Hello,

We build gantry loaders and feed axes for machine tools. For the vertical axes we need a synchronous servo motor with a holding brake and an absolute encoder built in, so that the load stays up when the power goes and the axis knows its place when it returns. We would take 6,000 a year.

It has to give 20 N m at standstill for any length of time, 10 N m at 3,000 rpm, and 61 N m for a second. The brake must hold 22 N m without play. Creep feeds must run smoothly. Our pulleys pull with up to 1,500 N at the middle of the shaft end, and the bearings should last 20,000 hours at an average of 1,500 rpm. The room reaches 40 °C, cold starts are at -15 °C, and coolant splashes everywhere, so IP65. Fans clog with swarf here. Some machines have gearbox oil against the shaft side.

The machine side is fixed: an IEC 60072 FF165 flange with a 130 j6 spigot, but with 14 mm holes for four M12 screws put in from the motor's side, and a plain 32 k6 x 58 mm shaft end with an M12 centre thread. The inverter gives three phases at 400 V, and 24 V ±10% for the brake. Our cables end in a six-pin M23 power plug and a sealed RJ45 signal plug. The power cable must be able to leave forward or backward.

Behind the flange we have 330 mm of length, 175 mm of width and 220 mm of height, power connector included. Please stay under 25 kg. Fitters hoist it by an M8 eye bolt.

We are aiming at a works cost of 650 euros. You wind and machine motors yourselves. Tooling has to pay back within three years, and final assembly must stay with four people on one shift.

**Design reasoning**

**What a vertical axis asks of the shaft**

There are three torque cases: 20 N m for ever, 61 N m for a second, and 22 N m on the brake with the power off. The pulley adds 1,500 N, 29 mm in front of the flange face.

The standard 32 mm shaft end is ample. Peak torque twists it with 16 × 61 / (π × 0.032³) = 9.5 MPa; C45 yields in shear near 180. The pulley's pull acts 49.5 mm from the middle of the front bearing and bends the 35 mm journal there with 18 MPa. The groove of a stop ring in front of that bearing leaves 33 mm, and sees 1,500 × 40.6 / (π × 33³ / 32) = 17 MPa. Even if its corners raise that fourfold, to some 70 MPa, plain C45, good for some 250 MPa of alternating bending, will do. The hard problems are heat, the brake's air gap and the space round the mounting screws.

**Twenty newton metres without a fan**

Torque grows with the bore squared times the length. I take a bore of 82 mm and a stack of 95 mm, which needs 20 / (2π × 0.041² × 0.095) = 20 kPa of shear at the bore. A slimmer stator with a 70 mm bore would need a 130 mm stack. That makes the motor 335 mm long behind the flange, over the limit.

The winding gives 1.65 N m per ampere, so standstill takes 12.1 A. At 0.31 ohm a phase the hot copper loses 3 × 12.1² × 0.31 × 1.4 = 190 W. I estimate a rise of 80 K, to about 120 °C in the winding; this has to be tested. End insulators of PET would have little in hand above that, and if they gave way, the winding would short to the frame. They are therefore of PPS, which costs more. At 3,000 rpm the winding induces 1.65 × 314 / 3 = 173 V a phase, or 300 V between lines, which the 400 V supply covers.

Eight poles against 36 slots cog every 5°. The rotor is therefore split into five segments, each turned 1° from the last, so that their cogging largely cancels. NdFeB shells are glued on and bandaged with glass fibre. This leaves 0.7 mm of clear air gap.

**A brake gap that heat can't close**

The brake is a permanent-magnet type with a gap of 0.3 mm. It could sit at the rear, where it is easy to reach. But the shaft is located at the front, and over 210 mm an aluminium frame outgrows a steel shaft by 11 × 10⁻⁶ × 210 × 80 = 0.18 mm. That is over half the gap.

So the brake goes into the drive shield. Four M5 screws draw the bearing cap toward the brake body, and clamp bearing and brake against the two sides of one 3 mm shoulder. From there to the armature nearly everything is steel. A shim behind the hub, chosen in steps of 0.05 mm, sets the gap.

A splined friction disc would rattle. Here three leaf springs, screwed to hub and armature, carry the torque and also draw the armature back. The pole faces have 1,610 and 1,520 mm². At 1.5 T they pull with 2,800 N, of which the springs take about 230 N. At a mean radius of 47 mm, 22 N m then needs a friction coefficient of 0.18.

**A frame that leaves the mounting screws in reach**

M12 heads on a 165 mm circle limit a round body to 73.5 mm radius. The stator takes 66 mm of that, and the remaining 7.5 mm has no room for tie bolts. A 155 mm square with a channel in each corner clears the screws and keeps metal on the four sides for eight M6 tie bolts and a lead duct.

The bolts close all three frame joints at once, from the drive shield to threads in the rear shield. Screws at each joint would cost more assembly time. At 5 kN each, friction holds about 8 × 5,000 × 0.15 × 0.07 = 420 N m, against 61. At -15 °C the bolts keep some 3 kN, which still holds 250.

The stator housing is only as long as the stack needs. Carried further forward it would take its thick section along to the end turns, which need only a thin wall round them. A cast ring in front of it houses the front end turns and the M8 thread. The eye sits 38.5 mm off centre, where the round winding falls away and leaves depth for the thread.

I estimate the frame at 5 kg of aluminium. In grey iron it would weigh some 8 kg more and break the 25 kg limit.

**The pulley's pull, and oil at the shaft**

The front bearing carries 1,500 × 262 / 213 = 1,850 N. A 6207, rated at about 26 kN, lasts some 30,000 hours at 1,500 rpm. A 6007 of the same bore, at about 16 kN, would last 7,000. The rear 6205 sees 350 N; it floats on a wave spring and takes up the heat growth.

The shaft seal is FKM, with its open side toward the gearbox oil. It runs on a hardened and ground sleeve, which saves hardening the shaft. Shrunk on, the sleeve also backs the bearing's inner ring.

At its loosest fit, though, the sleeve grips with only 14 MPa × 990 mm² × 0.12 = 1.7 kN. A hammer blow on the shaft end could drive the shaft back, widen the brake gap and let the load fall. So a stop ring sits in a groove of the shaft, between sleeve and bearing. A shim behind it, chosen in steps of 0.05 mm, leaves the shaft less than that to move. There is room, because the sleeve needs only 10 of the 12 mm in front of the bearing.

**Leads past a turning armature**

The brake's supply enters at the rear, but its coil sits in front of the armature. Two leads run forward through a duct in the housing to a keyed socket. A rigid stainless tube brings the coil's leads past the armature to a matching plug, and the two meet as the frame closes. A loose plug would have to be joined by hand inside a closing frame.

The M23 connector is bought. It swivels through 330° and is held by friction. The multiturn encoder sits on the rear shaft stub, and a thin spring plate keeps its case from turning. A board behind it reads the encoder and a Pt1000 on the winding, and serves the RJ45 socket. Only its headers are drawn; the circuit isn't in the model yet.

**Tools that pay back over 18,000 motors**

The cost aim settles the frame's process. Milled from solid, most of each block would become chips. Drive shield, lifting ring, rear shield and encoder cover are die-cast in A380, with drafted walls and 0.6 mm of stock on the turned faces. The stator housing is extruded 6063, because its section is the same all along.

A progressive die stamps the 190 laminations of each stack, 1.14 million a year. The rotor segments are sintered with the ribs that place the magnets. The brake poles are forged mild steel, turned, with case-hardened faces ground together in one plane.

**Putting it together, and getting back in**

The wound stator is shrunk into the housing first. That stretches the housing, so its pilots, joint faces and dowel holes are finished afterwards. Rear shield, housing and lifting ring are stacked, and the rotor is lowered in. The drive end, with bearing and brake already clamped, is pressed on and bolted. Stop ring, sleeve, seal, power connector, encoder, board and cover follow.

Four screws free the cover, and a loop in its cable lets it stand aside while the plug is pulled. The brake lies behind the shrunk sleeve, the stop ring and sealed joints, so it is a workshop repair.

**Check against the brief**

- **Torque:** 20 N m, 10 N m at 3,000 rpm and 61 N m rest on estimates of heat and saturation; to be tested.
- **Brake:** free of play by its layout. The 22 N m depends on friction, and release at 24 V ±10% from -15 °C on spring force; to be tested. If either falls short, poles, magnet or springs must change.
- **Creep feed:** to be tested.
- **Radial load and bearing life:** met by calculation, about 30,000 hours against 20,000. Grease life in the heat is to be tested.
- **IP65 and gearbox oil:** every opening has a seal, gasket or sealant; to be tested, also at -15 °C, where FKM stiffens.
- **Flange, shaft end and 400 V supply:** met, with 14 mm holes on 165 mm, 130 j6, 32 k6 x 58 mm with M12, and 300 V at 3,000 rpm.
- **Plugs and absolute encoder:** six-pin M23, RJ45 and 4,096 counted turns are there. The buyer must still tell us the plugs' locking and pin-out, and the inverter's protocol.
- **Power cable direction:** met, with 330° of swivel. Set straight back, the power plug passes over the signal plug, whose cable then has to turn aside.
- **Size:** met, at 300 mm behind the flange face, 155 wide and 196 high, against 330, 175 and 220.
- **Mass:** met on the estimate of 21.3 kg, against 25. The M8 thread for the eye bolt is there, but the motor hangs tilted from it. Whether fitters can mount it so is to be asked; if not, the eye must move.
- **650 euros and three-year payback:** not costed. Die castings, the extrusion and bought connectors and encoder serve them.
- **Four people:** at 27 motors a shift they have about 70 person-minutes for each; to be timed. Through bolts and the self-mating brake plug help.

Some weak spots stay open. Axial blows on the shaft can still dent the front bearing and take up the stop ring's play, so couplings must be drawn on by the centre thread. With 0.05 mm from that play and 0.05 mm from the setting of the hub, the brake gap may reach 0.4 mm. Whether the brake still closes and holds there, and how hard a blow the ring withstands, is to be tested; if the brake doesn't, both shims need finer steps. The rear shield may reach about 105 °C at rated speed, close to the encoder's limit of 115 °C. A heat run must show what the encoder reaches; if that is too much, it needs a heat barrier or a hardier type. The shield also burns a hand, so the warning label on the rear shield carries the hot-surface sign, and the manual must demand a guard on the machine wherever hands can reach the motor. The buyer has yet to agree to it.

design.py (build123d, millimetres) builds the pieces and their assembly, and ends with product, the parts list, where each made piece names the folder of its shop programs. Its other words: bodies: what moves as one, the first standing still; joins: how the copies of a body hold; joints: a tree, each at 0 in the pose drawn; holds_by: the pair that keeps a setting, or hand, or load; stops: copies that meet at the end of a range; springs: their two ends; cables: drawn only; order: each copy with the way it comes from, and how far; show: about six seconds of the product at work; in_place: wound, tied or threaded where it sits; yearly: how many are made in a year; spec: the ratings, loads, sizes and flows of such a product; drives: what moves each axis; tools: tool points with their payload; tolerances: datums, sizes and fits that matter, by piece. Part 1 of 3:

FILE: design.py
"""Permanent-magnet synchronous servo motor, shaft height 80: 20 N m at standstill, 3000 rpm, with holding brake and absolute encoder.

Round pieces are built about Z, which points to the shaft end; z = 0 is their front face and Y is up.
"""
from functools import cache
from math import cos, radians, sin, tan

from build123d import *


# ---- General
HALF = 77.5  # half the frame's width, and the height of the shaft
LEAD = 0.5  # lead-in chamfers
STOCK = 0.6  # left on die castings for machining
SLIP, EASY_SLIP = 0.04, 0.15  # off the diameter of the frame's pilots, and of those of cap and brake
SHRINK = 0.06  # interference of hubs on the shaft
K5 = 0.01  # over the diameter of bearing journals and the shaft end
END_K6, FRONT_K5, REAR_K5, SPIGOT_J6 = (0.002, 0.018), (0.002, 0.013), (0.002, 0.011), (-0.011, 0.014)  # ISO 286 limits
GASKET_T, GASKET_GAP = 0.5, 0.4  # under the power connector, free and squeezed
CORD, GROOVE_W, GROOVE_DEPTH = 1.5, 2, 1.15  # O-rings
CLEAR = {3: 3.4, 4: 4.5, 5: 5.5, 6: 7}  # ISO 273 clearance holes
PITCH = {3: 0.5, 4: 0.7, 5: 0.8, 6: 1, 8: 1.25, 12: 1.75, 16: 1.5}
TAP_DRILL = {3: 2.5, 4: 3.3, 5: 4.2, 6: 5, 8: 6.8, 12: 10.2, 16: 14.5}
DRILL_POINT = 140

# ---- Sections of the frame: half width, corner of the crowned square, half width of an arm, tip radius, root radius
CROWN_FROM = 30
FLANGE_CORNER, FLANGE_CORNER_R, FLANGE_T = 69.2, 5, 9
SHIELD_SECTION = (HALF, FLANGE_CORNER, 49.5, 1.5, 7)
RING_NOSE_SECTION = (76.6, 69, 50.2, 2, 7)
RING_SECTION = (77.1, 70.5, 51, 2.5, 7)
HOUSING_SECTION = (HALF, 76, 52, 4.5, 7)
REAR_MID_SECTION = (76.1, 73.8, 51.3, 5, 7.5)
REAR_END_SECTION = (73, 70, 50.3, 5.5, 9)
SHIELD_L, RING_L, HOUSING_L, REAR_L, COVER_L = 75, 27, 101, 42, 55
ROOM_HALF, ROOM_ARM, SHIELD_ROOM_ARM, ROOM_ROOT_R, ROOM_FILLET = 72.5, 44.5, 43.5, 12, 2.2
DRAFT, SHIELD_DRAFT, SHIELD_ROOM_DRAFT, RIB_DRAFT = 2, 0.7, 1.2, 3
PILOT_D, PILOT_L, REGISTER_L = 138, 4, 4.5
# The frame's turned faces close metal to metal on anaerobic flange sealant, and so pass heat, torque and earth.
# Each tie bolt is tightened to 6 N m: 5 kN cold and 9 kN hot, 15 to 30 MPa on those faces
TIE_U, TIE_V, TIE_BOSS_D, TIE_SINK_D, TIE_SINK, TIE_L = 28, 70.5, 13, 11, 10, 220
TIE_CORE_R, TIE_CORES_MEET = (3.3, 2.6), -42  # cored
TIE_GUIDE, TIE_THREAD = 12, 29  # depths in the rear shield
TIES = [(a * u, b * v) for u, v in ((TIE_U, TIE_V), (TIE_V, TIE_U)) for a in (1, -1) for b in (1, -1)]
DOWEL_AT, DOWEL_D, DOWEL_L, DOWEL_DEPTH, DOWEL_BOSS_D = (0, -73), 3, 12, 6, 7

# ---- Drive shield: IEC 60072 flange FF165, spigot 130 j6
SPIGOT_D, SPIGOT_L, MOUTH_D, MOUNT_PCD, MOUNT_D = 130, 3.5, 120, 165, 14
SCREW_WAY_R, RING_WAY_R, RING_WAY_L, RING_WAY_BLEND = 10.5, 10, 9.5, 1.5  # channels for the mounting screws
PANEL_W, PANEL_DEPTH, PANEL_FROM, RING_PANEL_L = 59, 1.2, 11, 14
CAP_D, CAP_T, CAP_SUNK, CAP_PCD, CAP_SINK_D, CAP_SINK, CAP_SCREW_L = 98, 8, 3, 83, 10, 5.2, 30
WALL, FRONT_WALL, RIB_T, RIB_END, CAP_BOSS_D = 5, 4, 2.5, 24, 11
FRONT_BEARING, REAR_BEARING = (35, 72, 17), (25, 52, 15)  # 6207 and 6205
# The cap screws (3 N m, 3 kN each) draw bearing and brake against the two sides of a shoulder in the shield
NOSE_L, NOSE_D, NOSE_BORE = 1, 71, 64  # the cap's rim on the outer ring
BEARING_STOP_T, BEARING_STOP_D = 3, 64
CAP_NIP = 0.2  # gap behind the cap, so that its screws clamp the bearing
BRAKE_DOWEL_R, BRAKE_DOWEL_ANGLE = 41, 225
SEALING_RING = (5.2, 9, 1)  # DIN 7603, under the cap screws
SEAL = (42, 62, 7)  # DIN 3760
SEAL_BOSS_D, SEAL_BOSS_L, SEAL_SEAT, SEAL_STOP_D = 66, 2.5, 5, 54
SLEEVE_LEAD_L, SLEEVE_LEAD_ANGLE = 2.5, 20  # leads the lip onto its track

# ---- Lifting ring: M8 for a DIN 580 eye bolt
RING_NOSE_L = 2.5
EYE_BOSS, EYE_POCKET, EYE_POCKET_AT, EYE_WALL_R, EYE_CORE_R = (19, 15.5), (12, 11), (-40, 65.5), 6.5, (2.8, 3.2)
EYE_SLOT, EYE_SLOT_U, EYE_SLOT_END = (3.6, 13), -46.5, -19.5
EYE_U, EYE_Z, EYE_V, EYE_PAD_W, EYE_PAD_R, EYE_SINK_D, EYE_THREAD = -38.5, -18, 77.8, 17.5, 5, 10.5, 15
EYE_FACE_D = 26  # the whole pad is faced, so that the eye's 20 mm collar lies flat

# ---- Rear shield
PAD_W, PAD_V, SEAT_V, SEAT_W, REAR_EDGE_R = 77, 77.4, 76.8, 30, 3.5
POWER_U, POWER_Z, POWER_TURN, POWER_HOLE_D = 10.5, -21.5, -19, 15
REAR_HUB_FROM, REAR_RIB_FROM, REAR_HOLE_D = 21, 29, 38
PLATFORM_D, PLATFORM_L, PLATFORM_PCD, PLATFORM_LAND = 78, 5, 48, 1.2
REAR_SEAT, WAVE_H, WAVE_T, WAVE_D = 40, 2.4, 0.6, (44, 51.5)
EARTH_AT, EARTH_Z, EARTH_BOSS_D, EARTH_THREAD = (-9, 51), -28.5, 8, 6.5
SENSOR_HOLE_R, SENSOR_HOLE_D, SENSOR_ANGLE = 34.5, 4, 15

# ---- Stator
STATOR_D, STATOR_BORE, STACK_FROM, STACK_L, LAM_T, SHOULDER_D = 132, 82, 3.5, 95, 0.5, 129
STATOR_FIT, STATOR_LIMITS = 0.25, (-0.055, 0.055)  # the housing goes on at 170 C, and still grips at 120 C
# The stack stretches the housing, whose pilots, joint faces and dowel holes are therefore finished with the stator in
SLOTS, SLOT_MOUTH, SLOT_LIP, SLOT_FROM_R, SLOT_TO_R, SLOT_W = 36, 2.2, 0.8, 42.8, 56, (4, 6.3)  # 1.7 T in the teeth, 1.5 T in the yoke
STATOR_KEY_W, STATOR_KEY_L, STATOR_KEY_ANGLE, STATOR_KEY_PLAY = 4, 45, 95, 0.2  # clocks the stack as it is shrunk in
LAMINATIONS = round(STACK_L / LAM_T)
LINER_T, INSULATOR_T, INSULATOR_D = 0.25, 1, (83, 126)
END_TURN_R, END_TURN_L, END_TURN_NECK, END_TURN_ROUND = (42.5, 61.5), 22, 3, 6
SENSOR_SIZE = (5, 12, 2.5)
SHEATH_WALL, SHEATH_SKIRT = 0.8, 8  # protective separation from the winding to IEC 61800-5-1: wall and creepage
GROMMET_WALL, GROMMET_GRIP, GROMMET_RIM = 0.7, 0.1, 0.6

# ---- Shaft: DIN 748 end 32 k6 x 58 with a DIN 332 M12 centre hole
END_D, END_L, END_CHAMFER, END_BLEND, CENTRE_D, CENTRE_THREAD = 32, 58, 1.5, 0.8, 18, 28
NECK_D, SEAT_D, COLLAR_D, TAIL_D, STUB_SHOULDER_D, STUB_D, STUB_L, STUB_THREAD = 40.5, 42, 48, 32, 14, 8, 10, 10
CLIP_GROOVE_D, CLIP_GROOVE_W, CLIP_T, CLIP_LAND = 23.9, 1.3, 1.2, 4  # DIN 471 25 x 1.2
# The stop ring keeps blows from driving the shaft back through the front bearing, which would widen the brake's gap
STOP_GROOVE_D, STOP_GROOVE_W, STOP_T = 33, 1.6, 1.5  # DIN 471 35 x 1.5
STOP_SHIM = (35.2, 45, 0.5)  # DIN 988, the thickest in steps of 0.05 that lets the ring into its groove
KEY_W, KEY_H, KEY_L, KEY_SUNK, KEYWAY_DEPTH = 12, 8, 20, 5, 3.3  # DIN 6885 A

# ---- Rotor
POLES, SEGMENTS, SKEW = 8, 5, 1
SEGMENT_L = STACK_L / SEGMENTS
YOKE_D, YOKE_RIB_W, YOKE_RIB_H = 72, 4.6, 1  # a solid ring: its shrink fit makes 125 MPa of hoop stress
MAGNET_T, MAGNET_W, MAGNET_L, BANDAGE_T = 4, 23, 18.8, 0.3
BALANCE_D, BALANCE_T, BALANCE_BORE = 78, 4, SEAT_D - 0.03  # tighter, as aluminium grows more than the shaft

# ---- Permanent-magnet holding brake, 22 N m
# The magnet pulls the armature onto both poles. The coil drives the flux over the bypass gap at the outer pole's lip;
# the springs then draw the armature back and keep it there, on 24 V +-10%, from a cold start at -15 C to the hot motor.
BRAKE_D, BRAKE_L, BRAKE_BORE, BRAKE_GAP = 126, 31, 54, 0.3
# The drive end is gauged from its preloaded inner ring to the poles, and the shaft and hub to the armature;
# the shim behind the hub is then chosen, 0.2 to 0.8 in steps of 0.05, to give the gap within 0.05.
GAP_SHIM = (42.2, 52, 0.5)  # DIN 988
POLE_FLANGE_T, INNER_POLE_D, OUTER_POLE_BORE, BYPASS_D, POLE_PLATE_T, POLE_LIP = 8, 77, 109, 79, 6, 1.8
POLE_PILOT_L = BEARING_STOP_T - 0.5
INNER_POLE_BEVEL, POLE_BEVEL = 3.5, 4  # narrow both pole faces to 1.5 T
BRAKE_HRC, BRAKE_CASE = 56, 0.8  # the rubbing faces of poles and armature are case-hardened and ground
RING_MAGNET = (77.2, 104, 3)
POLE_PCD, POLE_SCREW_L, POLE_THREAD = 116, 16, 9
BOBBIN_L, BOBBIN_WALL, BOBBIN_PLAY, COIL_D = 13, 1.3, 0.3, 105
COIL_LEAD_Z = -14.3
OUTER_POLE_FROM = POLE_FLANGE_T + RING_MAGNET[2] - POLE_LIP
OUTER_POLE_L = BRAKE_L - OUTER_POLE_FROM
ARMATURE_T, ARMATURE_PLAY = 8, 0.1
THREAD_RELIEF_D, THREAD_RELIEF_L = 5, 2  # keeps the armature's threads out of its hard face
HUB_D, HUB_L, HUB_GUIDE_L, HUB_STOP_D, HUB_FLANGE_D, HUB_FLANGE_T = 56, 24, 6.5, 64, 104, 5
SPRING_ROOM, SPRING_T, SPRING_W, SPRING_PCD, SPRING_SPAN, SPRING_HOLE_D, HEAD_HOLE_D = 2, 0.8, 13, 90, 50, 4.1, 9
SPRING_JOGGLE, SPRING_BEND_R, SPRING_PRELOAD = 2, 5, 7  # degrees, radius, degrees further when free
WASHER = (4.3, 9, 0.8)
SPRING_ANGLES = (0, 120, 240)
SPRING_CHORD = SPRING_PCD * sin(radians(SPRING_SPAN / 2))
SPRING_STEP = 2 * WASHER[2] + SPRING_T - SPRING_ROOM
DUCT_R, DUCT_ANGLE, DUCT_D = 76, 59, 9
BRAKE_TURN = DUCT_ANGLE - 90  # brings the outer pole's lead hole under a duct
# A rigid tube takes the coil's leads past the armature. Its plug meets the socket in the duct as the frame closes.
LEAD_TUBE_D, LEAD_TUBE_WALL, LEAD_TUBE_BEND, LEAD_TUBE_SUNK, LEAD_TUBE_PLAY = 5, 0.5, 10, 6, 0.1
LEAD_TUBE_BORE = LEAD_TUBE_D - 2 * LEAD_TUBE_WALL
LEAD_SLEEVE_D = (3.4, 3.9)  # keeps the leads off the edges of pole and tube
BRAKE_PLUG_D, BRAKE_PLUG_L, BRAKE_PLUG_IN, BRAKE_PLUG_GRIP, BRAKE_PLUG_FLAT = 6.5, 13, 5, 5, 2.4
BRAKE_SOCKET_L, BRAKE_SOCKET_COLLAR = 14, (10, 1)
SOCKET_RIB_W, SOCKET_RIB_H, SOCKET_RIB_R, SOCKET_RIB_PLAY = 2.5, 1.2, 0.4, 0.3  # a groove in its duct clocks the socket to the plug's flat

# ---- Encoder, board and cover
ENCODER_D, ENCODER_L, ENCODER_PCD, ENCODER_HUB_L, ENCODER_THREAD = 37, 22, 30, 14, 7
PLATE_T, PLATE_D, PLATE_EAR_W, PLATE_NECK_W, PLATE_PAD_D = 0.3, (15, 22.6), 8, 5, 6
PLATE_LINK_W, PLATE_SPOKE_W, PLATE_ROOT_R = 0.7, 3.5, 0.3
SPACER = (3.2, 7, 0.5)  # holds the torque plate clear of case and platform
STANDOFF_L, STANDOFF_AF, STANDOFF_STUD, STANDOFF_ANGLES = 25, 5.5, 6, (90, 210, 330)
BOARD_D, BOARD_T, BOARD_HOLE_D = 60, 1.6, 3.2
HEADER_PITCH, HEADER_ENDS, HEADER_SIDES, HEADER_H, PLUG_PROUD = 2, 4.1, 2, 5.6, 2.4
# Link and encoder plugs don't fit each other's header, so the link's 24 V can't reach the encoder's lines
HEADERS = {"Link": (6, 1, (24.5, 3), 90), "Encoder": (3, 2, (0, -23), 0), "Sensor": (2, 1, (-25.2, -2), 90)}  # pins a row, rows, place on the board, turn
PEG_D, PEG_L, PEG_HOLE_D = 1.3, 2.5, 1.5  # a peg beside pin 1 lets each header into its own place, one way round
COVER_FLANGE, COVER_CORNER_R, COVER_FLANGE_T, COVER_PCD, COVER_SCREW_L, COVER_THREAD, COVER_BOSS_D = 86, 12, 7, 98, 14, 8.5, 8
COVER_D, COVER_WALL, COVER_EDGE_R = (79, 64), 2.5, 9
PRY_AT, PRY_W, PRY_DEPTH = (42, 20), 8, 1.5  # two notches for a screwdriver, to lift the cover off its greased O-ring
SOCKET_Z, SOCKET_V, SOCKET_PAD_W = -42, 37.5, 24

# ---- Power connector: M23 quick-lock angled receptacle, size 1
BASE_W, BASE_H, BASE_R, BASE_PCD, BASE_SCREW_L = 28, 6.5, 3, 32, 10
BASE_THREAD, BASE_RIB_W, BASE_RIB_V = 5.6, 6, 68.5  # blind, in two ribs under the pad
SWIVEL_D, SWIVEL_L, SWIVEL_RANGE, SWIVEL_LUG, SWIVEL_LUG_H = 19, 11.5, (-188, 142), 15, 1.8
SWIVEL_SEAL_Z, SWIVEL_CLIP_Z, SWIVEL_CLIP_T, SWIVEL_CLIP_D, SWIVEL_CLIP_PLAY, SWIVEL_LEAD = 4, 5.6, 0.8, (18, 20), 0.05, 0.8
FRICTION_Z, FRICTION_W, FRICTION_ROOT_D, FRICTION_T, FRICTION_WAVES, FRICTION_WAVE_R = 7.1, 3.7, 17.4, 0.25, 16, 1.2  # slips at 3 N m
ELBOW_NECK_D, ELBOW_NECK_L, ELBOW_D, ELBOW_H, ELBOW_BACK, ELBOW_FRONT, ELBOW_BORE = 23, 8, 26, 21, 15, 19.5, 20
RIDGE_W, RIDGE_H, RIDGE_END_R, LID_SCREW_X = (12, 8.5), 14, 10.5, -10.5
BARREL_D, BARREL_LOCK_D, BARREL_L, BARREL_SUNK = 21.3, 23.5, 22.5, 5
INSERT_BORE, INSERT_DEPTH = 18.2, 13
INSERT_KEY_W, INSERT_KEY_H, INSERT_KEY_ANGLE = 2.2, 1.2, 39  # between pins 1 and 6; it meets the plug before any pin does
PIN_D, PIN_L, PIN_PCD, PIN_TURN = 2, 27, 11.6, 75
PIN_SUNK, EARTH_LEAD = 2, 1  # the middle pin is the earth, and makes first
BUNDLE_R = 2.4  # the leads lie close round the swivel's axis

# ---- Signal socket and plug: sealed RJ45
SOCKET_COLLAR, SOCKET_BARREL, SOCKET_THREAD = (22, 3), (19, 13), 6
NUT_D, NUT_RIM_D, NUT_L, NUT_RIM_L, NUT_FLAT = 24, 27, 17, 3.5, 12.5
NUT_TOP_T, NUT_HOLE_D, PLUG_PLAY = 1.5, 15.6, 0.2
JACK, JACK_DEPTH, JACK_KEY = (8.2, 11.9), 12, (2.5, 4)  # IEC 60603-7
BAYONET_Z, BAYONET_PIN_D, BAYONET_D, BAYONET_TURN, BAYONET_DETENT = 6, 3, 21.6, 60, 0.3
BOOT_FOOT, BOOT_FOOT_R, BOOT_D, BOOT_L = (12, 14), 4, 10.5, 8
TAIL_CABLE_D, TAIL_CABLE_L, TAIL_CUT, TAIL_JACKET, TAIL_CORE_D = 7.5, 5, 47, 1, 2

# ---- Labels
LABEL_T, RATING_SIZE, RATING_X, DOT_D, DOT_X, WARNING_SIDE, WARNING_AT = 0.2, (28, 40), -130, 20, -18.5, 30, (-221.5, -15.5)

# ---- Stations along the shaft, from the mounting face
X_RING = -SHIELD_L
X_HOUSING = X_RING - RING_L
X_REAR = X_HOUSING - HOUSING_L
X_COVER = X_REAR - REAR_L
X_PLATFORM = X_COVER - PLATFORM_L
X_BOARD = X_PLATFORM - STANDOFF_L
X_STACK = X_HOUSING - STACK_FROM
X_STACK_END = X_STACK - STACK_L
X_FRONT_BEARING = -CAP_SUNK - CAP_T - NOSE_L
X_STOP_RING = X_FRONT_BEARING + STOP_SHIM[2] + STOP_T
X_BEARING_STOP = X_FRONT_BEARING - FRONT_BEARING[2]
X_BRAKE = X_BEARING_STOP - BEARING_STOP_T
X_OUTER_POLE = X_BRAKE - OUTER_POLE_FROM
X_BOBBIN = X_OUTER_POLE - POLE_LIP - POLE_PLATE_T
X_ARMATURE = X_BRAKE - BRAKE_L - BRAKE_GAP
X_HUB = X_ARMATURE - ARMATURE_T + HUB_GUIDE_L
X_HUB_FLANGE = X_ARMATURE - ARMATURE_T - SPRING_ROOM
X_COLLAR = X_HUB - HUB_L - GAP_SHIM[2]
X_LEAD_TUBE = X_OUTER_POLE + COIL_LEAD_Z
X_BRAKE_PLUG = X_HOUSING + BRAKE_SOCKET_COLLAR[1] - BRAKE_PLUG_IN + BRAKE_PLUG_L
X_REAR_BEARING = X_REAR - REAR_SEAT + WAVE_H + REAR_BEARING[2]
X_CLIP = X_REAR_BEARING - REAR_BEARING[2]
X_PLATE = X_PLATFORM - SPACER[2] - PLATE_T
X_ENCODER = X_PLATE - SPACER[2]

# ---- Turned contours: (radius, z) or (radius, z, chamfer)
SHAFT_FRONT = [(0, END_L), ((END_D + K5) / 2, END_L, END_CHAMFER), ((END_D + K5) / 2, 0),
               ((FRONT_BEARING[0] + K5) / 2, 0, LEAD), ((FRONT_BEARING[0] + K5) / 2, X_BEARING_STOP),
               (NECK_D / 2, X_BEARING_STOP), (NECK_D / 2, X_HUB), ((SEAT_D + SHRINK) / 2, X_HUB, LEAD),
               ((SEAT_D + SHRINK) / 2, X_COLLAR), (COLLAR_D / 2, X_COLLAR, LEAD), (COLLAR_D / 2, X_STACK + BALANCE_T)]
SHAFT_REAR = [(0, X_ENCODER - STUB_L), ((STUB_D - K5) / 2, X_ENCODER - STUB_L, LEAD), ((STUB_D - K5) / 2, X_ENCODER),
              (STUB_SHOULDER_D / 2, X_ENCODER, LEAD), (STUB_SHOULDER_D / 2, X_CLIP - CLIP_LAND),
              ((REAR_BEARING[0] + K5) / 2, X_CLIP - CLIP_LAND, LEAD), ((REAR_BEARING[0] + K5) / 2, X_REAR_BEARING),
              (TAIL_D / 2, X_REAR_BEARING, LEAD), (TAIL_D / 2, X_STACK_END - BALANCE_T - 2),
              ((SEAT_D + SHRINK) / 2, X_STACK_END - BALANCE_T - 2, 1), ((SEAT_D + SHRINK) / 2, X_STACK + BALANCE_T)]
CAP_FRONT = [(SEAL[1] / 2, SEAL_BOSS_L), (SEAL_BOSS_D / 2, SEAL_BOSS_L, LEAD), (SEAL_BOSS_D / 2, 0), ((CAP_D - EASY_SLIP) / 2, 0, LEAD)]
CAP_BACK = [(NOSE_BORE / 2, -CAP_T - NOSE_L), (NOSE_D / 2, -CAP_T - NOSE_L, LEAD), (NOSE_D / 2, CAP_NIP - CAP_T), ((CAP_D - EASY_SLIP) / 2, CAP_NIP - CAP_T, LEAD)]
SHIELD_BORE = [(CAP_D / 2 + 1, -CAP_SUNK + 0.5), (CAP_D / 2, -CAP_SUNK - 1.5), (CAP_D / 2, -CAP_SUNK - CAP_T),
               (FRONT_BEARING[1] / 2, -CAP_SUNK - CAP_T, LEAD), (FRONT_BEARING[1] / 2, X_BEARING_STOP),
               (BEARING_STOP_D / 2, X_BEARING_STOP), (BEARING_STOP_D / 2, X_BRAKE - 2)]
REAR_BORE = [(REAR_BEARING[1] / 2 + 1.5, -REAR_HUB_FROM + 0.5), (REAR_BEARING[1] / 2, -REAR_HUB_FROM - 1), (REAR_BEARING[1] / 2, -REAR_SEAT),
             (REAR_HOLE_D / 2, -REAR_SEAT), (REAR_HOLE_D / 2, -REAR_L - PLATFORM_L - 2)]
REGISTER = [(PILOT_D / 2 + LEAD, 0), (PILOT_D / 2, -LEAD), (PILOT_D / 2, -REGISTER_L)]
PILOT = [(PILOT_D / 2 - 8, PILOT_L), ((PILOT_D - SLIP) / 2, PILOT_L, LEAD), ((PILOT_D - SLIP) / 2, 0)]
SPIGOT = [(MOUTH_D / 2 - 2, SPIGOT_L), (SPIGOT_D / 2, SPIGOT_L, LEAD), (SPIGOT_D / 2, 0)]
SWING_R = 99  # just outside the flange's corners

DOWN = (Align.CENTER, Align.CENTER, Align.MAX)
UP = (Align.CENTER, Align.CENTER, Align.MIN)


# ======== Sketches and features that several pieces share

def polar(radius, angle):
    return radius * cos(radians(angle)), radius * sin(radians(angle))


def hole_circle(diameter, count, start=0):
    return [polar(diameter / 2, start + k * 360 / count) for k in range(count)]


MOUNTS = hole_circle(MOUNT_PCD, 4, 45)
CAP_SCREWS = hole_circle(CAP_PCD, 4)
BRAKE_DOWEL_AT = polar(BRAKE_DOWEL_R, BRAKE_DOWEL_ANGLE)
POLE_THREADS = hole_circle(POLE_PCD, 4, 45)
POLE_SCREWS = hole_circle(POLE_PCD, 4, 45 + BRAKE_TURN)
DUCTS = hole_circle(2 * DUCT_R, 4, DUCT_ANGLE) + hole_circle(2 * DUCT_R, 4, -DUCT_ANGLE)
COVER_SCREWS = hole_circle(COVER_PCD, 4, 45)
BASE_SCREWS = hole_circle(BASE_PCD, 4, 45)
PLATE_SCREWS = hole_circle(PLATFORM_PCD, 2)
ENCODER_SCREWS = hole_circle(ENCODER_PCD, 2, 90)
STANDOFFS = [polar(PLATFORM_PCD / 2, a) for a in STANDOFF_ANGLES]
HUB_SCREWS = [polar(SPRING_PCD / 2, a + SPRING_SPAN / 2) for a in SPRING_ANGLES]
ARMATURE_SCREWS = [polar(SPRING_PCD / 2, a - SPRING_SPAN / 2) for a in SPRING_ANGLES]
PINS = [(0, 0), *hole_circle(PIN_PCD, 5, PIN_TURN)]


def top_plane(u, v, z):
    """A plane on top of a housing piece, looking up; its x runs toward the shaft end."""
    return Plane((u, v, z), x_dir=(0, 0, 1), z_dir=(0, 1, 0))


def chamfered(points):
    """The corners of a contour, with each chamfer as two points."""
    corners = []
    for before, point, after in zip(points[-1:] + points, points, points[1:] + points[:1]):
        here = Vector(point[:2])
        cuts = [here + (Vector(p[:2]) - here).normalized() * point[2] for p in (before, after)] if len(point) > 2 else [here]
        corners += [(p.X, p.Y) for p in cuts]
    return corners


def facing_back(points, z):
    """A contour turned round, onto a rear face at z."""
    return [(p[0], z - p[1], *p[2:]) for p in points]


def half_section(points):
    with BuildSketch(Plane.XZ) as section:
        with BuildLine():
            Polyline(*chamfered(points), close=True)
        make_face()
    return section.sketch


def bore_section(points):
    """All that lies between a contour and the axis."""
    return half_section([(0, points[0][1]), *points, (0, points[-1][1])])


def cast_section(points, radius=0.8):
    """The same, as cast: every corner between the contour's ends is rounded."""
    with BuildSketch(Plane.XZ) as section:
        with BuildLine():
            FilletPolyline(*points, radius=radius)
            Polyline(points[-1], (0, points[-1][1]), (0, points[0][1]), points[0])
        make_face()
    return section.sketch


def facing_section(points, way):
    """All that lies in front of (1) or behind (-1) a contour, out to the corners."""
    beyond = points[0][1] + way * 3
    return half_section([*points, (SWING_R, points[-1][1]), (SWING_R, beyond), (points[0][0], beyond)])


def ring_section(bore, outside, front, back, chamfer=0):
    edge = (chamfer,) if chamfer else ()
    return half_section([(bore / 2, front, *edge), (outside / 2, front, *edge), (outside / 2, back, *edge), (bore / 2, back, *edge)])


def drill_depth(size, thread):
    return thread + 2 * PITCH[size]


def drill_tip(diameter):
    return diameter / 2 / tan(radians(DRILL_POINT / 2))


def blind_hole(diameter, depth, drill, drilled):
    """A tapped or reamed hole below z = 0, with what its drill leaves beyond it."""
    with BuildPart() as hole:
        revolve(half_section([(0, 1), (diameter / 2, 1), (diameter / 2, -depth), (drill / 2, -depth), (drill / 2, -drilled),
                              (0, -drilled - drill_tip(drill))]), Axis.Z)
    return hole.part


def core_pin(points):
    with BuildPart() as pin:
        revolve(bore_section(points), Axis.Z)
    return pin.part


def tapped_hole(size, thread):
    return blind_hole(size, thread, TAP_DRILL[size], drill_depth(size, thread))


def dowel_hole():
    return blind_hole(DOWEL_D, DOWEL_DEPTH, DOWEL_D - 0.2, DOWEL_DEPTH + 1)


def sharp_corners(sketch):
    edges = sketch.edges()
    ways = lambda v: [e.tangent_at(t) for e in edges for t in (0, 1) if (e @ t - Vector(v)).length < 1e-4]
    return [v for v in sketch.vertices() if abs(Vector.dot(*ways(v))) < 0.999]


def crowned_square(half, corner):
    """A square whose sides are flat in the middle and fall away to the corners."""
    with BuildSketch() as outline:
        with BuildLine() as sides:
            Line((CROWN_FROM, half), (-CROWN_FROM, half))
            for side in (1, -1):
                TangentArc((side * CROWN_FROM, half), (side * corner, corner), tangent=(side, 0))
            add([edge.rotate(Axis.Z, turn) for edge in sides.edges() for turn in (90, 180, 270)])
        make_face()
    return outline.sketch


def cross_section(half, corner, arm, tip_r, root_r):
    """The frame's outline: a crowned square with a channel in each corner."""
    with BuildSketch() as outline:
        add(crowned_square(half, corner))
        with GridLocations(2 * arm + half, 2 * arm + half, 2, 2):
            RectangleRounded(half, half, root_r, mode=Mode.SUBTRACT)
        fillet(sharp_corners(outline), tip_r)
    return outline.sketch


def room_section(arm):
    """The hollow of a casting: it follows the outside, round the bosses of tie bolts and dowel."""
    with BuildSketch() as room:
        Rectangle(2 * ROOM_HALF, 2 * ROOM_HALF)
        with GridLocations(2 * arm + HALF, 2 * arm + HALF, 2, 2):
            RectangleRounded(HALF, HALF, ROOM_ROOT_R, mode=Mode.SUBTRACT)
        with PolarLocations(TIE_V, 4), Locations((0, TIE_U), (0, -TIE_U)):
            Circle(TIE_BOSS_D / 2, mode=Mode.SUBTRACT)
        with Locations(Location(DOWEL_AT, -90)):
            Circle(DOWEL_BOSS_D / 2, mode=Mode.SUBTRACT)
        fillet(sharp_corners(room), ROOM_FILLET)
    return room.sketch


def cast_room(arm, depth, draft):
    with BuildPart() as room:
        extrude(room_section(arm), depth, taper=draft)
        fillet(room.faces().sort_by(Axis.Z)[-1].edges(), 0.6)
    return room.part


def side_panel(front, back, half, draft):
    """The sunk panel of the +X side, with sloping edges; it follows the wall's draft."""
    rise = 2 * PANEL_DEPTH
    floor = Plane((half - PANEL_DEPTH, 0, front), x_dir=(0, 1, 0), z_dir=(cos(radians(draft)), 0, -sin(radians(draft))))
    with BuildPart() as panel:
        with BuildSketch(floor), Locations((0, (back - front) / 2)):
            RectangleRounded(PANEL_W - rise, front - back - rise, 1)
        extrude(amount=rise, taper=-45)
    return panel.part


def plain_ring(bore, outside, length, chamfer=0):
    with BuildPart() as ring:
        revolve(ring_section(bore, outside, 0, -length, chamfer), Axis.Z)
    return ring.part


# ======== Frame

@cache
def drive_shield_casting():
    end, hub_end, recess = -SHIELD_L - PILOT_L - STOCK, X_BRAKE - STOCK, -CAP_SUNK - CAP_T
    bore_r, stop_r, cap_r = FRONT_BEARING[1] / 2, BEARING_STOP_D / 2, CAP_D / 2
    room = cast_room(SHIELD_ROOM_ARM, -FRONT_WALL - end, SHIELD_ROOM_DRAFT)
    panel = side_panel(-PANEL_FROM, end - WALL, HALF, SHIELD_DRAFT)
    tie_core = core_pin([(TIE_SINK_D / 2 - 0.3, STOCK), (TIE_SINK_D / 2 - 0.7, STOCK - TIE_SINK), (TIE_CORE_R[0], STOCK - TIE_SINK),
                         (TIE_CORE_R[1], TIE_CORES_MEET), (TIE_CORE_R[0], -SHIELD_L - STOCK)])
    with BuildPart() as casting:
        with BuildSketch(Plane.XY.offset(-FLANGE_T)) as flange:
            add(crowned_square(HALF, FLANGE_CORNER))
            fillet(sharp_corners(flange), FLANGE_CORNER_R)
        extrude(amount=FLANGE_T + STOCK, taper=1.5)
        with BuildSketch(Plane.XY.offset(-FLANGE_T).reverse()):
            add(cross_section(*SHIELD_SECTION))
            with Locations(*MOUNTS):
                Circle(SCREW_WAY_R, mode=Mode.SUBTRACT)
        extrude(amount=SHIELD_L - FLANGE_T + STOCK, taper=SHIELD_DRAFT)
        # Four lands of the pilot
        with BuildSketch(Plane.XY.offset(-SHIELD_L).reverse()):
            Circle(PILOT_D / 2 + STOCK + 0.2)
            with PolarLocations(HALF, 4):
                Rectangle(HALF, 2 * SHIELD_ROOM_ARM + 2, mode=Mode.SUBTRACT)
        extrude(amount=PILOT_L + STOCK, taper=RIB_DRAFT)
        # Brake room
        with Locations((0, 0, end)):
            add(room, mode=Mode.SUBTRACT)
        # Spigot, and behind it the bearing hub with its bosses and ribs
        revolve(cast_section([(SPIGOT_D / 2 + STOCK, SPIGOT_L + STOCK), (SPIGOT_D / 2 + STOCK + 0.3, STOCK), (SPIGOT_D / 2 + WALL, STOCK), (SPIGOT_D / 2 + WALL, -1)]), Axis.Z)
        revolve(cast_section([(MOUTH_D / 2, 0), (MOUTH_D / 2, -FRONT_WALL), (cap_r + WALL, -FRONT_WALL), (cap_r + WALL - 0.5, recess - WALL),
                              (bore_r + WALL + 0.7, recess - WALL), (bore_r + WALL, hub_end)], 2), Axis.Z)
        with BuildSketch(Plane.XY.offset(hub_end)), Locations(*CAP_SCREWS):
            Circle(CAP_BOSS_D / 2)
        extrude(amount=recess - WALL - hub_end, taper=-RIB_DRAFT)
        with BuildSketch(Plane.XY.offset(hub_end)), Locations(BRAKE_DOWEL_AT):
            Circle(DOWEL_BOSS_D / 2)
        extrude(amount=recess - WALL - hub_end, taper=-SHIELD_ROOM_DRAFT)
        with BuildSketch(Plane.XY.offset(-RIB_END)), PolarLocations(bore_r + 2, 4):
            Rectangle(ROOM_HALF - bore_r - 2, RIB_T, align=(Align.MIN, Align.CENTER))
        extrude(amount=RIB_END - FRONT_WALL, taper=-RIB_DRAFT)
        # Dished mouth, cored recess and bore
        revolve(cast_section([(MOUTH_D / 2 + 1, SPIGOT_L + STOCK), (cap_r - STOCK + 0.2, -CAP_SUNK - STOCK), (cap_r - STOCK - 0.2, recess + STOCK),
                              (bore_r - STOCK + 0.3, recess + STOCK), (bore_r - STOCK - 0.2, X_BEARING_STOP + STOCK),
                              (stop_r - STOCK + 0.1, X_BEARING_STOP + STOCK), (stop_r - STOCK - 0.2, hub_end)]), Axis.Z, mode=Mode.SUBTRACT)
        with PolarLocations(0, 2):
            add(panel, mode=Mode.SUBTRACT)
        # Holes are cored, the long ones from both ends
        with Locations(*[(u, v, -FLANGE_T) for u, v in MOUNTS]):
            Cone(MOUNT_D / 2 - 0.7, MOUNT_D / 2 - 0.3, FLANGE_T + STOCK, align=UP, mode=Mode.SUBTRACT)
        with Locations(*TIES):
            add(tie_core, mode=Mode.SUBTRACT)
        with Locations(*[(u, v, hub_end) for u, v in CAP_SCREWS]):
            Cone(CLEAR[5] / 2 + 0.5, CLEAR[5] / 2, recess + STOCK - hub_end, align=UP, mode=Mode.SUBTRACT)
    return casting.part


def make_drive_shield():
    dowel = dowel_hole()
    with BuildPart() as shield:
        add(drive_shield_casting())
        revolve(facing_section(SPIGOT, 1), Axis.Z, mode=Mode.SUBTRACT)
        revolve(facing_section(facing_back(PILOT, -SHIELD_L), -1), Axis.Z, mode=Mode.SUBTRACT)
        revolve(bore_section(SHIELD_BORE), Axis.Z, mode=Mode.SUBTRACT)
        # Seat of the brake
        revolve(bore_section([(BEARING_STOP_D / 2, X_BRAKE + LEAD), (BEARING_STOP_D / 2 + LEAD, X_BRAKE), (CAP_D / 2, X_BRAKE),
                              (CAP_D / 2, X_BRAKE - 2)]), Axis.Z, mode=Mode.SUBTRACT)
        with Locations(*MOUNTS):
            Hole(MOUNT_D / 2, FLANGE_T)
        with Locations(*TIES):
            Hole(CLEAR[6] / 2)
            Cylinder(TIE_SINK_D / 2, TIE_SINK, align=DOWN, mode=Mode.SUBTRACT)
        with Locations(Location((*DOWEL_AT, -SHIELD_L), (180, 0, 0)), Location((*BRAKE_DOWEL_AT, X_BRAKE), (180, 0, 0))):
            add(dowel, mode=Mode.SUBTRACT)
    return shield.part


EYE = top_plane(EYE_U, EYE_V, EYE_Z)


def eye_core():
    return EYE.location * core_pin([(EYE_CORE_R[1], 1), (EYE_CORE_R[0], -EYE_THREAD - 2)])


def screw_way_end():
    with BuildPart() as way_end:
        Cone(RING_WAY_R - 0.4, RING_WAY_R, RING_WAY_L + 1, align=UP)
        fillet(way_end.faces().sort_by(Axis.Z)[0].edges(), RING_WAY_BLEND)
    return way_end.part


@cache
def lifting_ring_casting():
    back, side_core, way_end = -RING_L - STOCK, eye_core(), screw_way_end()
    panel = side_panel(WALL, -RING_PANEL_L, RING_SECTION[0], -1)
    with BuildPart() as casting:
        loft([Pos(Z=back) * cross_section(*HOUSING_SECTION), Pos(Z=-RING_NOSE_L) * cross_section(*RING_SECTION),
              Pos(Z=STOCK) * cross_section(*RING_NOSE_SECTION)], ruled=True)
        # Pad for the lifting eye
        with BuildSketch(top_plane(EYE_U, EYE_V + 0.4, EYE_Z).rotated((1, 0, 0))), Locations((-EYE_PAD_W / 2, 0)):
            RectangleRounded(2 * EYE_PAD_W, EYE_PAD_W, EYE_PAD_R)
        extrude(amount=-3)
        split(bisect_by=Plane.XY.offset(back))
        # The screw channels and side panels run out in the ring
        with Locations(*[(u, v, -RING_WAY_L) for u, v in MOUNTS]):
            add(way_end, mode=Mode.SUBTRACT)
        with PolarLocations(0, 2):
            add(panel, mode=Mode.SUBTRACT)
        # Room for the end turns
        extrude(Pos(Z=back) * room_section(ROOM_ARM), RING_L + 2, taper=DRAFT, mode=Mode.SUBTRACT)
        # The corner under the eye is filled, and cored out round the thread
        with BuildSketch(Plane.XY.offset(back)), Locations((EYE_U, ROOM_HALF + 0.5)):
            RectangleRounded(*EYE_BOSS, ROOM_FILLET, align=(Align.CENTER, Align.MAX))
        extrude(amount=STOCK - back, taper=-1.5)
        with Locations(*[(u, v, back) for u, v in TIES]):
            Cone(*TIE_CORE_R, STOCK - back, align=UP, mode=Mode.SUBTRACT)
        for face, depth in ((Plane.XY.offset(STOCK), EYE_Z + EYE_WALL_R - STOCK), (Plane.XY.offset(back), EYE_Z - EYE_WALL_R + 1 - back)):
            with BuildSketch(face), Locations(EYE_POCKET_AT):
                RectangleRounded(*EYE_POCKET, 2.5)
            extrude(amount=depth, taper=RIB_DRAFT, mode=Mode.SUBTRACT)
        with BuildSketch(Plane.XY.offset(back)), Locations((EYE_SLOT_U, EYE_POCKET_AT[1])):
            RectangleRounded(*EYE_SLOT, 1.5)
        extrude(amount=EYE_SLOT_END - back, taper=DRAFT, mode=Mode.SUBTRACT)
        add(side_core, mode=Mode.SUBTRACT)
    return casting.part


def make_lifting_ring():
    dowel, thread = dowel_hole(), tapped_hole(8, EYE_THREAD)
    with BuildPart() as ring:
        add(lifting_ring_casting())
        Box(2 * SWING_R, 2 * SWING_R, RING_L, align=DOWN, mode=Mode.INTERSECT)
        for register in (REGISTER, facing_back(REGISTER, -RING_L)):
            revolve(bore_section(register), Axis.Z, mode=Mode.SUBTRACT)
        with Locations(*TIES):
            Hole(CLEAR[6] / 2)
        with Locations(Location(DOWEL_AT), Location((*DOWEL_AT, -RING_L), (180, 0, 0))):
            add(dowel, mode=Mode.SUBTRACT)
        with Locations(EYE):
            Cylinder(EYE_FACE_D / 2, 2, align=UP, mode=Mode.SUBTRACT)
            Cone(0, EYE_SINK_D / 2, EYE_SINK_D / 2, align=DOWN, mode=Mode.SUBTRACT)
            add(thread, mode=Mode.SUBTRACT)
    return ring.part


def stator_key_section(play=0):
    with BuildSketch() as key, PolarLocations(STATOR_D / 2, 1, STATOR_KEY_ANGLE):
        RectangleRounded(STATOR_KEY_W + play, STATOR_KEY_W + play, 0.3 + play)
    return key.sketch


def socket_rib_section(play=0):
    with BuildSketch() as rib, Locations((DUCT_D / 2, 0)):
        RectangleRounded(2 * SOCKET_RIB_H + play, SOCKET_RIB_W + play, SOCKET_RIB_R + play / 2)
    return rib.sketch


def housing_profile():
    """The extruded section, with ways for the tie bolts and ducts for the brake leads."""
    with BuildSketch() as profile:
        add(cross_section(*HOUSING_SECTION))
        Circle(SHOULDER_D / 2, mode=Mode.SUBTRACT)
        add(stator_key_section(STATOR_KEY_PLAY), mode=Mode.SUBTRACT)
        with Locations(*TIES):
            Circle(CLEAR[6] / 2, mode=Mode.SUBTRACT)
        with Locations(*DUCTS):
            Circle(DUCT_D / 2, mode=Mode.SUBTRACT)
        with Locations(DUCTS[0]):
            add(socket_rib_section(SOCKET_RIB_PLAY), mode=Mode.SUBTRACT)
    return profile.sketch


STATOR_SEAT = [(STATOR_D / 2 + LEAD, PILOT_L), (STATOR_D / 2, PILOT_L - 2), (STATOR_D / 2, X_STACK_END - X_HOUSING)]


def make_stator_housing():
    dowel = dowel_hole()
    with BuildPart() as housing:
        extrude(Pos(Z=PILOT_L) * housing_profile(), HOUSING_L + 2 * PILOT_L, dir=(0, 0, -1))
        revolve(facing_section(PILOT, 1), Axis.Z, mode=Mode.SUBTRACT)
        revolve(facing_section(facing_back(PILOT, -HOUSING_L), -1), Axis.Z, mode=Mode.SUBTRACT)
        revolve(bore_section(STATOR_SEAT), Axis.Z, mode=Mode.SUBTRACT)
        with Locations(Location(DOWEL_AT), Location((*DOWEL_AT, -HOUSING_L), (180, 0, 0))):
            add(dowel, mode=Mode.SUBTRACT)
    return housing.part


@cache
def rear_shield_casting():
    floor, end, bore_r = WALL - REAR_L, -REAR_L - PLATFORM_L - STOCK, REAR_BEARING[1] / 2
    tie_core = core_pin([(TIE_CORE_R[0], STOCK), (TIE_CORE_R[0] - 0.5, STOCK - TIE_GUIDE), (TAP_DRILL[6] / 2 - 0.05, -TIE_GUIDE), (TAP_DRILL[6] / 2 - 0.5, floor + 1)])
    room = cast_room(ROOM_ARM, STOCK - floor, DRAFT)
    with BuildPart() as casting:
        loft([Pos(Z=STOCK) * cross_section(*HOUSING_SECTION), Pos(Z=-REAR_L / 2) * cross_section(*REAR_MID_SECTION),
              Pos(Z=-REAR_L - STOCK) * cross_section(*REAR_END_SECTION)])
        fillet(casting.faces().sort_by(Axis.Z)[0].edges(), REAR_EDGE_R)
        # Level pad for the connector and the warning label
        with BuildSketch(Plane.XY.offset(-1).reverse()), Locations((0, -PAD_V)):
            Rectangle(PAD_W, 2 * WALL, align=(Align.CENTER, Align.MIN))
        extrude(amount=REAR_L + STOCK - 1, taper=0.6)
        # Room for the end turns and leads
        with Locations(Location((0, 0, STOCK), (0, 180, 0))):
            add(room, mode=Mode.SUBTRACT)
        # Ribs that close the connector's screw holes
        with BuildSketch(Plane.XY.offset(-REGISTER_L - 1.5)), Locations(*[(POWER_U + u, BASE_RIB_V) for _, u in BASE_SCREWS[::2]]):
            RectangleRounded(BASE_RIB_W, BASE_RIB_W, 1, align=(Align.CENTER, Align.MIN))
        extrude(amount=floor + REGISTER_L + 1, taper=-1.5)
        # Bearing hub and encoder platform
        revolve(bore_section([(bore_r + WALL - 1, -REAR_HUB_FROM), (bore_r + WALL - 0.3, floor),
                              (PLATFORM_D / 2 + STOCK + 0.2, -REAR_L), (PLATFORM_D / 2 + STOCK, end)]), Axis.Z)
        with BuildSketch(Plane.XZ) as relief:
            Polygon((PLATFORM_D / 2 - 2, floor), (bore_r + WALL - 0.3, floor), (bore_r + WALL, -REAR_L), (PLATFORM_D / 2 - 3.5, -REAR_L), align=None)
            fillet(relief.vertices().group_by(Axis.Y)[0], 1.5)
        revolve(axis=Axis.Z, mode=Mode.SUBTRACT)
        with BuildSketch(Plane.XY.offset(-REAR_L)), PolarLocations(bore_r + 1, 4, 45):
            Rectangle(COVER_PCD / 2 - bore_r - 1, RIB_T + 1.5, align=(Align.MIN, Align.CENTER))
        extrude(amount=REAR_L - REAR_RIB_FROM - 1, taper=RIB_DRAFT)
        with Locations(*[(u, v, floor) for u, v in COVER_SCREWS]):
            Cone(COVER_BOSS_D / 2 + 0.5, COVER_BOSS_D / 2, -REAR_RIB_FROM - floor, align=UP)
        with Locations((*EARTH_AT, floor)):
            Cone(EARTH_BOSS_D / 2 + 0.5, EARTH_BOSS_D / 2, EARTH_Z - floor, align=UP)
        revolve(cast_section([(bore_r - STOCK + 0.3, -REAR_HUB_FROM), (bore_r - STOCK - 0.2, STOCK - REAR_SEAT),
                              (REAR_HOLE_D / 2 - STOCK + 0.3, STOCK - REAR_SEAT), (REAR_HOLE_D / 2 - STOCK - 0.2, end)]), Axis.Z, mode=Mode.SUBTRACT)
        with Locations(*TIES):
            add(tie_core, mode=Mode.SUBTRACT)
        with Locations(*[(u, v, -REAR_L - STOCK) for u, v in COVER_SCREWS]):
            Cone(TAP_DRILL[4] / 2 - 0.05, TAP_DRILL[4] / 2 - 0.4, COVER_THREAD - 1, align=UP, mode=Mode.SUBTRACT)
    return casting.part


PLATFORM = [(REAR_HOLE_D / 2 - 2, -REAR_L - PLATFORM_L), ((PLATFORM_D - 0.1) / 2, -REAR_L - PLATFORM_L, LEAD), ((PLATFORM_D - 0.1) / 2, -REAR_L)]
POWER_SEAT = top_plane(POWER_U, SEAT_V, POWER_Z)


def make_rear_shield():
    dowel, tie_thread, cover_thread = dowel_hole(), tapped_hole(6, TIE_THREAD), tapped_hole(4, COVER_THREAD)
    earth_thread, base_thread = tapped_hole(4, EARTH_THREAD), tapped_hole(3, BASE_THREAD)
    tie_guide = blind_hole(CLEAR[6], TIE_GUIDE, TAP_DRILL[6], TIE_THREAD)
    groove = -REAR_L - PLATFORM_LAND
    with BuildPart() as shield:
        add(rear_shield_casting())
        split(bisect_by=Plane.XY, keep=Keep.BOTTOM)
        revolve(bore_section(REGISTER), Axis.Z, mode=Mode.SUBTRACT)
        revolve(bore_section(REAR_BORE), Axis.Z, mode=Mode.SUBTRACT)
        revolve(facing_section(PLATFORM, -1), Axis.Z, mode=Mode.SUBTRACT)
        revolve(ring_section(PLATFORM_D - 2 * GROOVE_DEPTH, PLATFORM_D, groove, groove - GROOVE_W), Axis.Z, mode=Mode.SUBTRACT)
        with Locations(*TIES):
            add(tie_guide, mode=Mode.SUBTRACT)
            add(tie_thread, mode=Mode.SUBTRACT)
        with Locations(DOWEL_AT):
            add(dowel, mode=Mode.SUBTRACT)
        with Locations((*EARTH_AT, EARTH_Z)):
            add(earth_thread, mode=Mode.SUBTRACT)
        with Locations(*[Location((u, v, -REAR_L), (180, 0, 0)) for u, v in COVER_SCREWS]):
            add(cover_thread, mode=Mode.SUBTRACT)
        with Locations(*STANDOFFS, *PLATE_SCREWS):
            Hole(3 / 2)
        with Locations(polar(SENSOR_HOLE_R, SENSOR_ANGLE)):
            Hole(SENSOR_HOLE_D / 2)
        # Seat of the power connector
        with Locations(POWER_SEAT):
            Box(2 * REAR_L, SEAT_W, 2, align=UP, mode=Mode.SUBTRACT)
            Hole(POWER_HOLE_D / 2, 2 * WALL)
            with Locations(*BASE_SCREWS):
                add(base_thread, mode=Mode.SUBTRACT)
    return shield.part


@cache
def encoder_cover_casting():
    mouth_r, end_r = COVER_D[0] / 2, COVER_D[1] / 2
    with BuildPart() as casting:
        revolve(bore_section([(mouth_r + 0.8, -COVER_FLANGE_T), (mouth_r, -COVER_FLANGE_T - 0.8), (end_r, -COVER_L)]), Axis.Z)
        fillet(casting.edges().filter_by(GeomType.CIRCLE).sort_by(Axis.Z)[0], COVER_EDGE_R)
        with BuildSketch(Plane.XY.offset(STOCK).reverse()):
            RectangleRounded(COVER_FLANGE, COVER_FLANGE, COVER_CORNER_R)
        extrude(amount=COVER_FLANGE_T + STOCK, taper=DRAFT)
        # Pad for the signal socket: it widens toward the flange and sinks into the cone
        with BuildSketch(top_plane(0, SOCKET_V + STOCK, SOCKET_Z).rotated((-1, 0, 0))) as pad:
            with Locations((-SOCKET_PAD_W / 2, 0)):
                Polygon((0, SOCKET_PAD_W / 2), (0, -SOCKET_PAD_W / 2), (-SOCKET_Z + 6, -SOCKET_PAD_W / 2 - 1), (-SOCKET_Z + 6, SOCKET_PAD_W / 2 + 1), align=None)
            fillet(pad.vertices().group_by(Axis.X)[0], SOCKET_PAD_W / 2 - 1)
        extrude(amount=-3 * WALL)
        revolve(bore_section([(PLATFORM_D / 2 - STOCK + 0.2, STOCK), (PLATFORM_D / 2 - STOCK - 0.2, -PLATFORM_L + 0.2), (mouth_r - COVER_WALL, -PLATFORM_L + 0.2),
                              (end_r - COVER_WALL, COVER_WALL - COVER_L, COVER_EDGE_R / 2)]), Axis.Z, mode=Mode.SUBTRACT)
    return casting.part


COVER_BORE = [(PLATFORM_D / 2 + LEAD, 0), (PLATFORM_D / 2, -1), (PLATFORM_D / 2, -PLATFORM_L - 0.3)]
SOCKET_SEAT = top_plane(0, SOCKET_V, SOCKET_Z)

def make_encoder_cover():
    with BuildPart() as cover:
        add(encoder_cover_casting())
        split(bisect_by=Plane.XY, keep=Keep.BOTTOM)
        revolve(bore_section(COVER_BORE), Axis.Z, mode=Mode.SUBTRACT)
        with Locations(*COVER_SCREWS):
            Hole(CLEAR[4] / 2)
        with BuildSketch(), PolarLocations(0, 2), Locations((PRY_AT[0] + PRY_W / 2, PRY_AT[1])):
            SlotCenterToCenter(PRY_W, PRY_W)
        extrude(amount=-PRY_DEPTH, mode=Mode.SUBTRACT)
        with Locations(SOCKET_SEAT):
            Cylinder((SOCKET_COLLAR[0] + 1) / 2, 2, align=UP, mode=Mode.SUBTRACT)
            Hole(16 / 2, 2 * WALL)
    return cover.part


CAP_GROOVE_Z = -3.5


def make_bearing_cap():
    with BuildPart() as cap:
        revolve(half_section([(SEAL_STOP_D / 2, -SEAL_SEAT), (SEAL[1] / 2, -SEAL_SEAT), (*CAP_FRONT[0], LEAD), *CAP_FRONT[1:], *CAP_BACK[::-1],
                              (NOSE_BORE / 2, -CAP_T), (SEAL_STOP_D / 2, -CAP_T)]), Axis.Z)
        revolve(ring_section(CAP_D - 2 * GROOVE_DEPTH, CAP_D, CAP_GROOVE_Z, CAP_GROOVE_Z - GROOVE_W), Axis.Z, mode=Mode.SUBTRACT)
        with Locations(*CAP_SCREWS):
            CounterBoreHole(CLEAR[5] / 2, CAP_SINK_D / 2, CAP_SINK)
    return cap.part


# ======== Stator

def slot_section(inset=0):
    """The wound part of the slot on +X, between parallel teeth."""
    inner, outer, start = SLOT_W[0] / 2 - inset, SLOT_W[1] / 2 - inset, SLOT_FROM_R + inset
    with BuildSketch() as slot:
        with BuildLine():
            Polyline((SLOT_TO_R, outer), (start, inner), (start, -inner), (SLOT_TO_R, -outer))
            ThreePointArc((SLOT_TO_R, -outer), (SLOT_TO_R + outer, 0), (SLOT_TO_R, outer))
        make_face()
    return slot.sketch


def open_slot_section(inset=0):
    """The slot with its mouth to the bore."""
    side = [(STATOR_BORE / 2 - 1, SLOT_MOUTH / 2), (STATOR_BORE / 2 + SLOT_LIP, SLOT_MOUTH / 2), (SLOT_FROM_R + inset, SLOT_W[0] / 2 - inset)]
    with BuildSketch() as slot:
        add(slot_section(inset))
        Polygon(*[(r, -w) for r, w in side], *side[::-1], align=None)
    return slot.sketch


def slotted_disc(bore, outside, slot, thickness):
    with BuildPart() as disc:
        with BuildSketch():
            Circle(outside / 2)
            Circle(bore / 2, mode=Mode.SUBTRACT)
            with PolarLocations(0, SLOTS):
                add(slot, mode=Mode.SUBTRACT)
        extrude(amount=thickness)
    return disc.part


def make_stator_lamination():  # electrical steel with an insulating phosphate coat
    with BuildPart() as lamination:
        add(slotted_disc(STATOR_BORE, STATOR_D + STATOR_FIT, open_slot_section(), LAM_T))
        extrude(stator_key_section(), LAM_T, mode=Mode.SUBTRACT)
    return lamination.part


def make_stator_key():
    with BuildPart() as key:
        extrude(stator_key_section(), STATOR_KEY_L / 2, both=True)
    return key.part


def make_end_insulator():
    return slotted_disc(*INSULATOR_D, open_slot_section(LINER_T), INSULATOR_T)


def make_stator_winding():
    """Three phases in star, 108 turns each for 1.65 N m an ampere, of three 0.95 wires that fill 46% of the slot.

    A phase has 38 m and 0.31 ohm. At 12.1 A (5.7 A/mm2) the hot winding loses 190 W, and rises 80 K of class F's 105.
    The 18 conductors of each slot are drawn as one, and the laced end turns as rings
    """
    neck, bundle = INSULATOR_T + END_TURN_NECK, slot_section(LINER_T)
    with BuildPart() as winding:
        with BuildSketch(Plane.XZ) as turns:
            with Locations((END_TURN_R[0], neck)):
                Rectangle(END_TURN_R[1] - END_TURN_R[0], END_TURN_L - END_TURN_NECK, align=Align.MIN)
            fillet(turns.vertices().group_by(Axis.Y)[-1], END_TURN_ROUND)
        revolve(axis=Axis.Z)
        mirror(about=Plane.XY.offset(-STACK_L / 2))
        with BuildSketch(Plane.XY.offset(neck)), PolarLocations(0, SLOTS):
            add(bundle)
        extrude(amount=-STACK_L - 2 * neck)
    return winding.part


def make_temperature_sensor():
    with BuildPart() as sensor:
        Box(*SENSOR_SIZE, align=DOWN)
        fillet(sensor.edges().filter_by(Axis.Z), 1)
    return sensor.part


def make_sensor_sheath():
    """A closed pocket, whose skirt runs on over the sensor's double-insulated leads."""
    length, width, height = SENSOR_SIZE
    mouth = Plane.YZ.offset(-length / 2 - SHEATH_SKIRT)
    with BuildPart() as sheath:
        with BuildSketch(mouth), Locations((0, -height / 2)):
            RectangleRounded(width + 2 * SHEATH_WALL, height + 2 * SHEATH_WALL, SHEATH_WALL)
        extrude(amount=SHEATH_SKIRT + length + SHEATH_WALL)
        with BuildSketch(mouth), Locations((0, -height / 2)):
            Rectangle(width, height)
        extrude(amount=SHEATH_SKIRT + length, mode=Mode.SUBTRACT)
    return sheath.part


# ======== Rotor

KEY_SEAT = Plane((SEAT_D / 2 - KEY_SUNK, 0, X_HUB - HUB_L / 2 + 1), x_dir=(0, 0, 1), z_dir=(1, 0, 0))
STUB_CENTRE_D = 5.5


def make_shaft():
    end_thread, stub_thread = tapped_hole(12, CENTRE_THREAD), tapped_hole(4, STUB_THREAD)
    with BuildPart() as shaft:
        revolve(half_section(SHAFT_FRONT + SHAFT_REAR[::-1]), Axis.Z)
        fillet(shaft.edges().filter_by(GeomType.CIRCLE).filter_by_position(Axis.Z, -0.01, 0.01).sort_by(SortBy.RADIUS)[0], END_BLEND)
        revolve(ring_section(CLIP_GROOVE_D, TAIL_D, X_CLIP, X_CLIP - CLIP_GROOVE_W), Axis.Z, mode=Mode.SUBTRACT)
        revolve(ring_section(STOP_GROOVE_D, NECK_D, X_STOP_RING, X_STOP_RING - STOP_GROOVE_W), Axis.Z, mode=Mode.SUBTRACT)
        for end, thread, mouth in ((Location((0, 0, END_L)), end_thread, CENTRE_D),
                                   (Location((0, 0, X_ENCODER - STUB_L), (180, 0, 0)), stub_thread, STUB_CENTRE_D)):
            with Locations(end):
                add(thread, mode=Mode.SUBTRACT)
                Cone(0, mouth / 2, mouth / 2 / tan(radians(30)), align=DOWN, mode=Mode.SUBTRACT)
        with BuildSketch(KEY_SEAT):
            SlotOverall(KEY_L, KEY_W)
        extrude(amount=KEY_H, mode=Mode.SUBTRACT)
    return shaft.part


SLEEVE_BORE = FRONT_BEARING[0] - 0.03  # shrunk on at 160 C, against the stop ring
SLEEVE_LEAD_RISE = SLEEVE_LEAD_L * tan(radians(SLEEVE_LEAD_ANGLE))


def make_seal_sleeve():
    bore_r, track_r = SLEEVE_BORE / 2, SEAL[0] / 2
    with BuildPart() as sleeve:
        revolve(half_section([(bore_r, 0, LEAD), (track_r - SLEEVE_LEAD_RISE, 0), (track_r, -SLEEVE_LEAD_L),
                              (track_r, X_STOP_RING, LEAD), (bore_r, X_STOP_RING, LEAD)]), Axis.Z)
    return sleeve.part


def yoke_outline():
    with BuildSketch() as outline:
        Circle(YOKE_D / 2)
        with PolarLocations(YOKE_D / 2, POLES, 180 / POLES):
            RectangleRounded(2 * YOKE_RIB_H, YOKE_RIB_W, 0.4)
    return outline.sketch


def make_rotor_segment():
    with BuildPart() as segment:
        extrude(yoke_outline(), SEGMENT_L, dir=(0, 0, -1))
        Hole(SEAT_D / 2)
        chamfer(segment.edges().filter_by(GeomType.CIRCLE).filter_by(lambda e: abs(e.radius - SEAT_D / 2) < 0.01), LEAD)
    return segment.part


def make_rotor_magnet():
    with BuildPart() as magnet:
        with BuildSketch():
            Circle(YOKE_D / 2 + MAGNET_T)
            Circle(YOKE_D / 2, mode=Mode.SUBTRACT)
            Rectangle(YOKE_D, MAGNET_W, align=(Align.MIN, Align.CENTER), mode=Mode.INTERSECT)
        extrude(amount=MAGNET_L / 2, both=True)
    return magnet.part
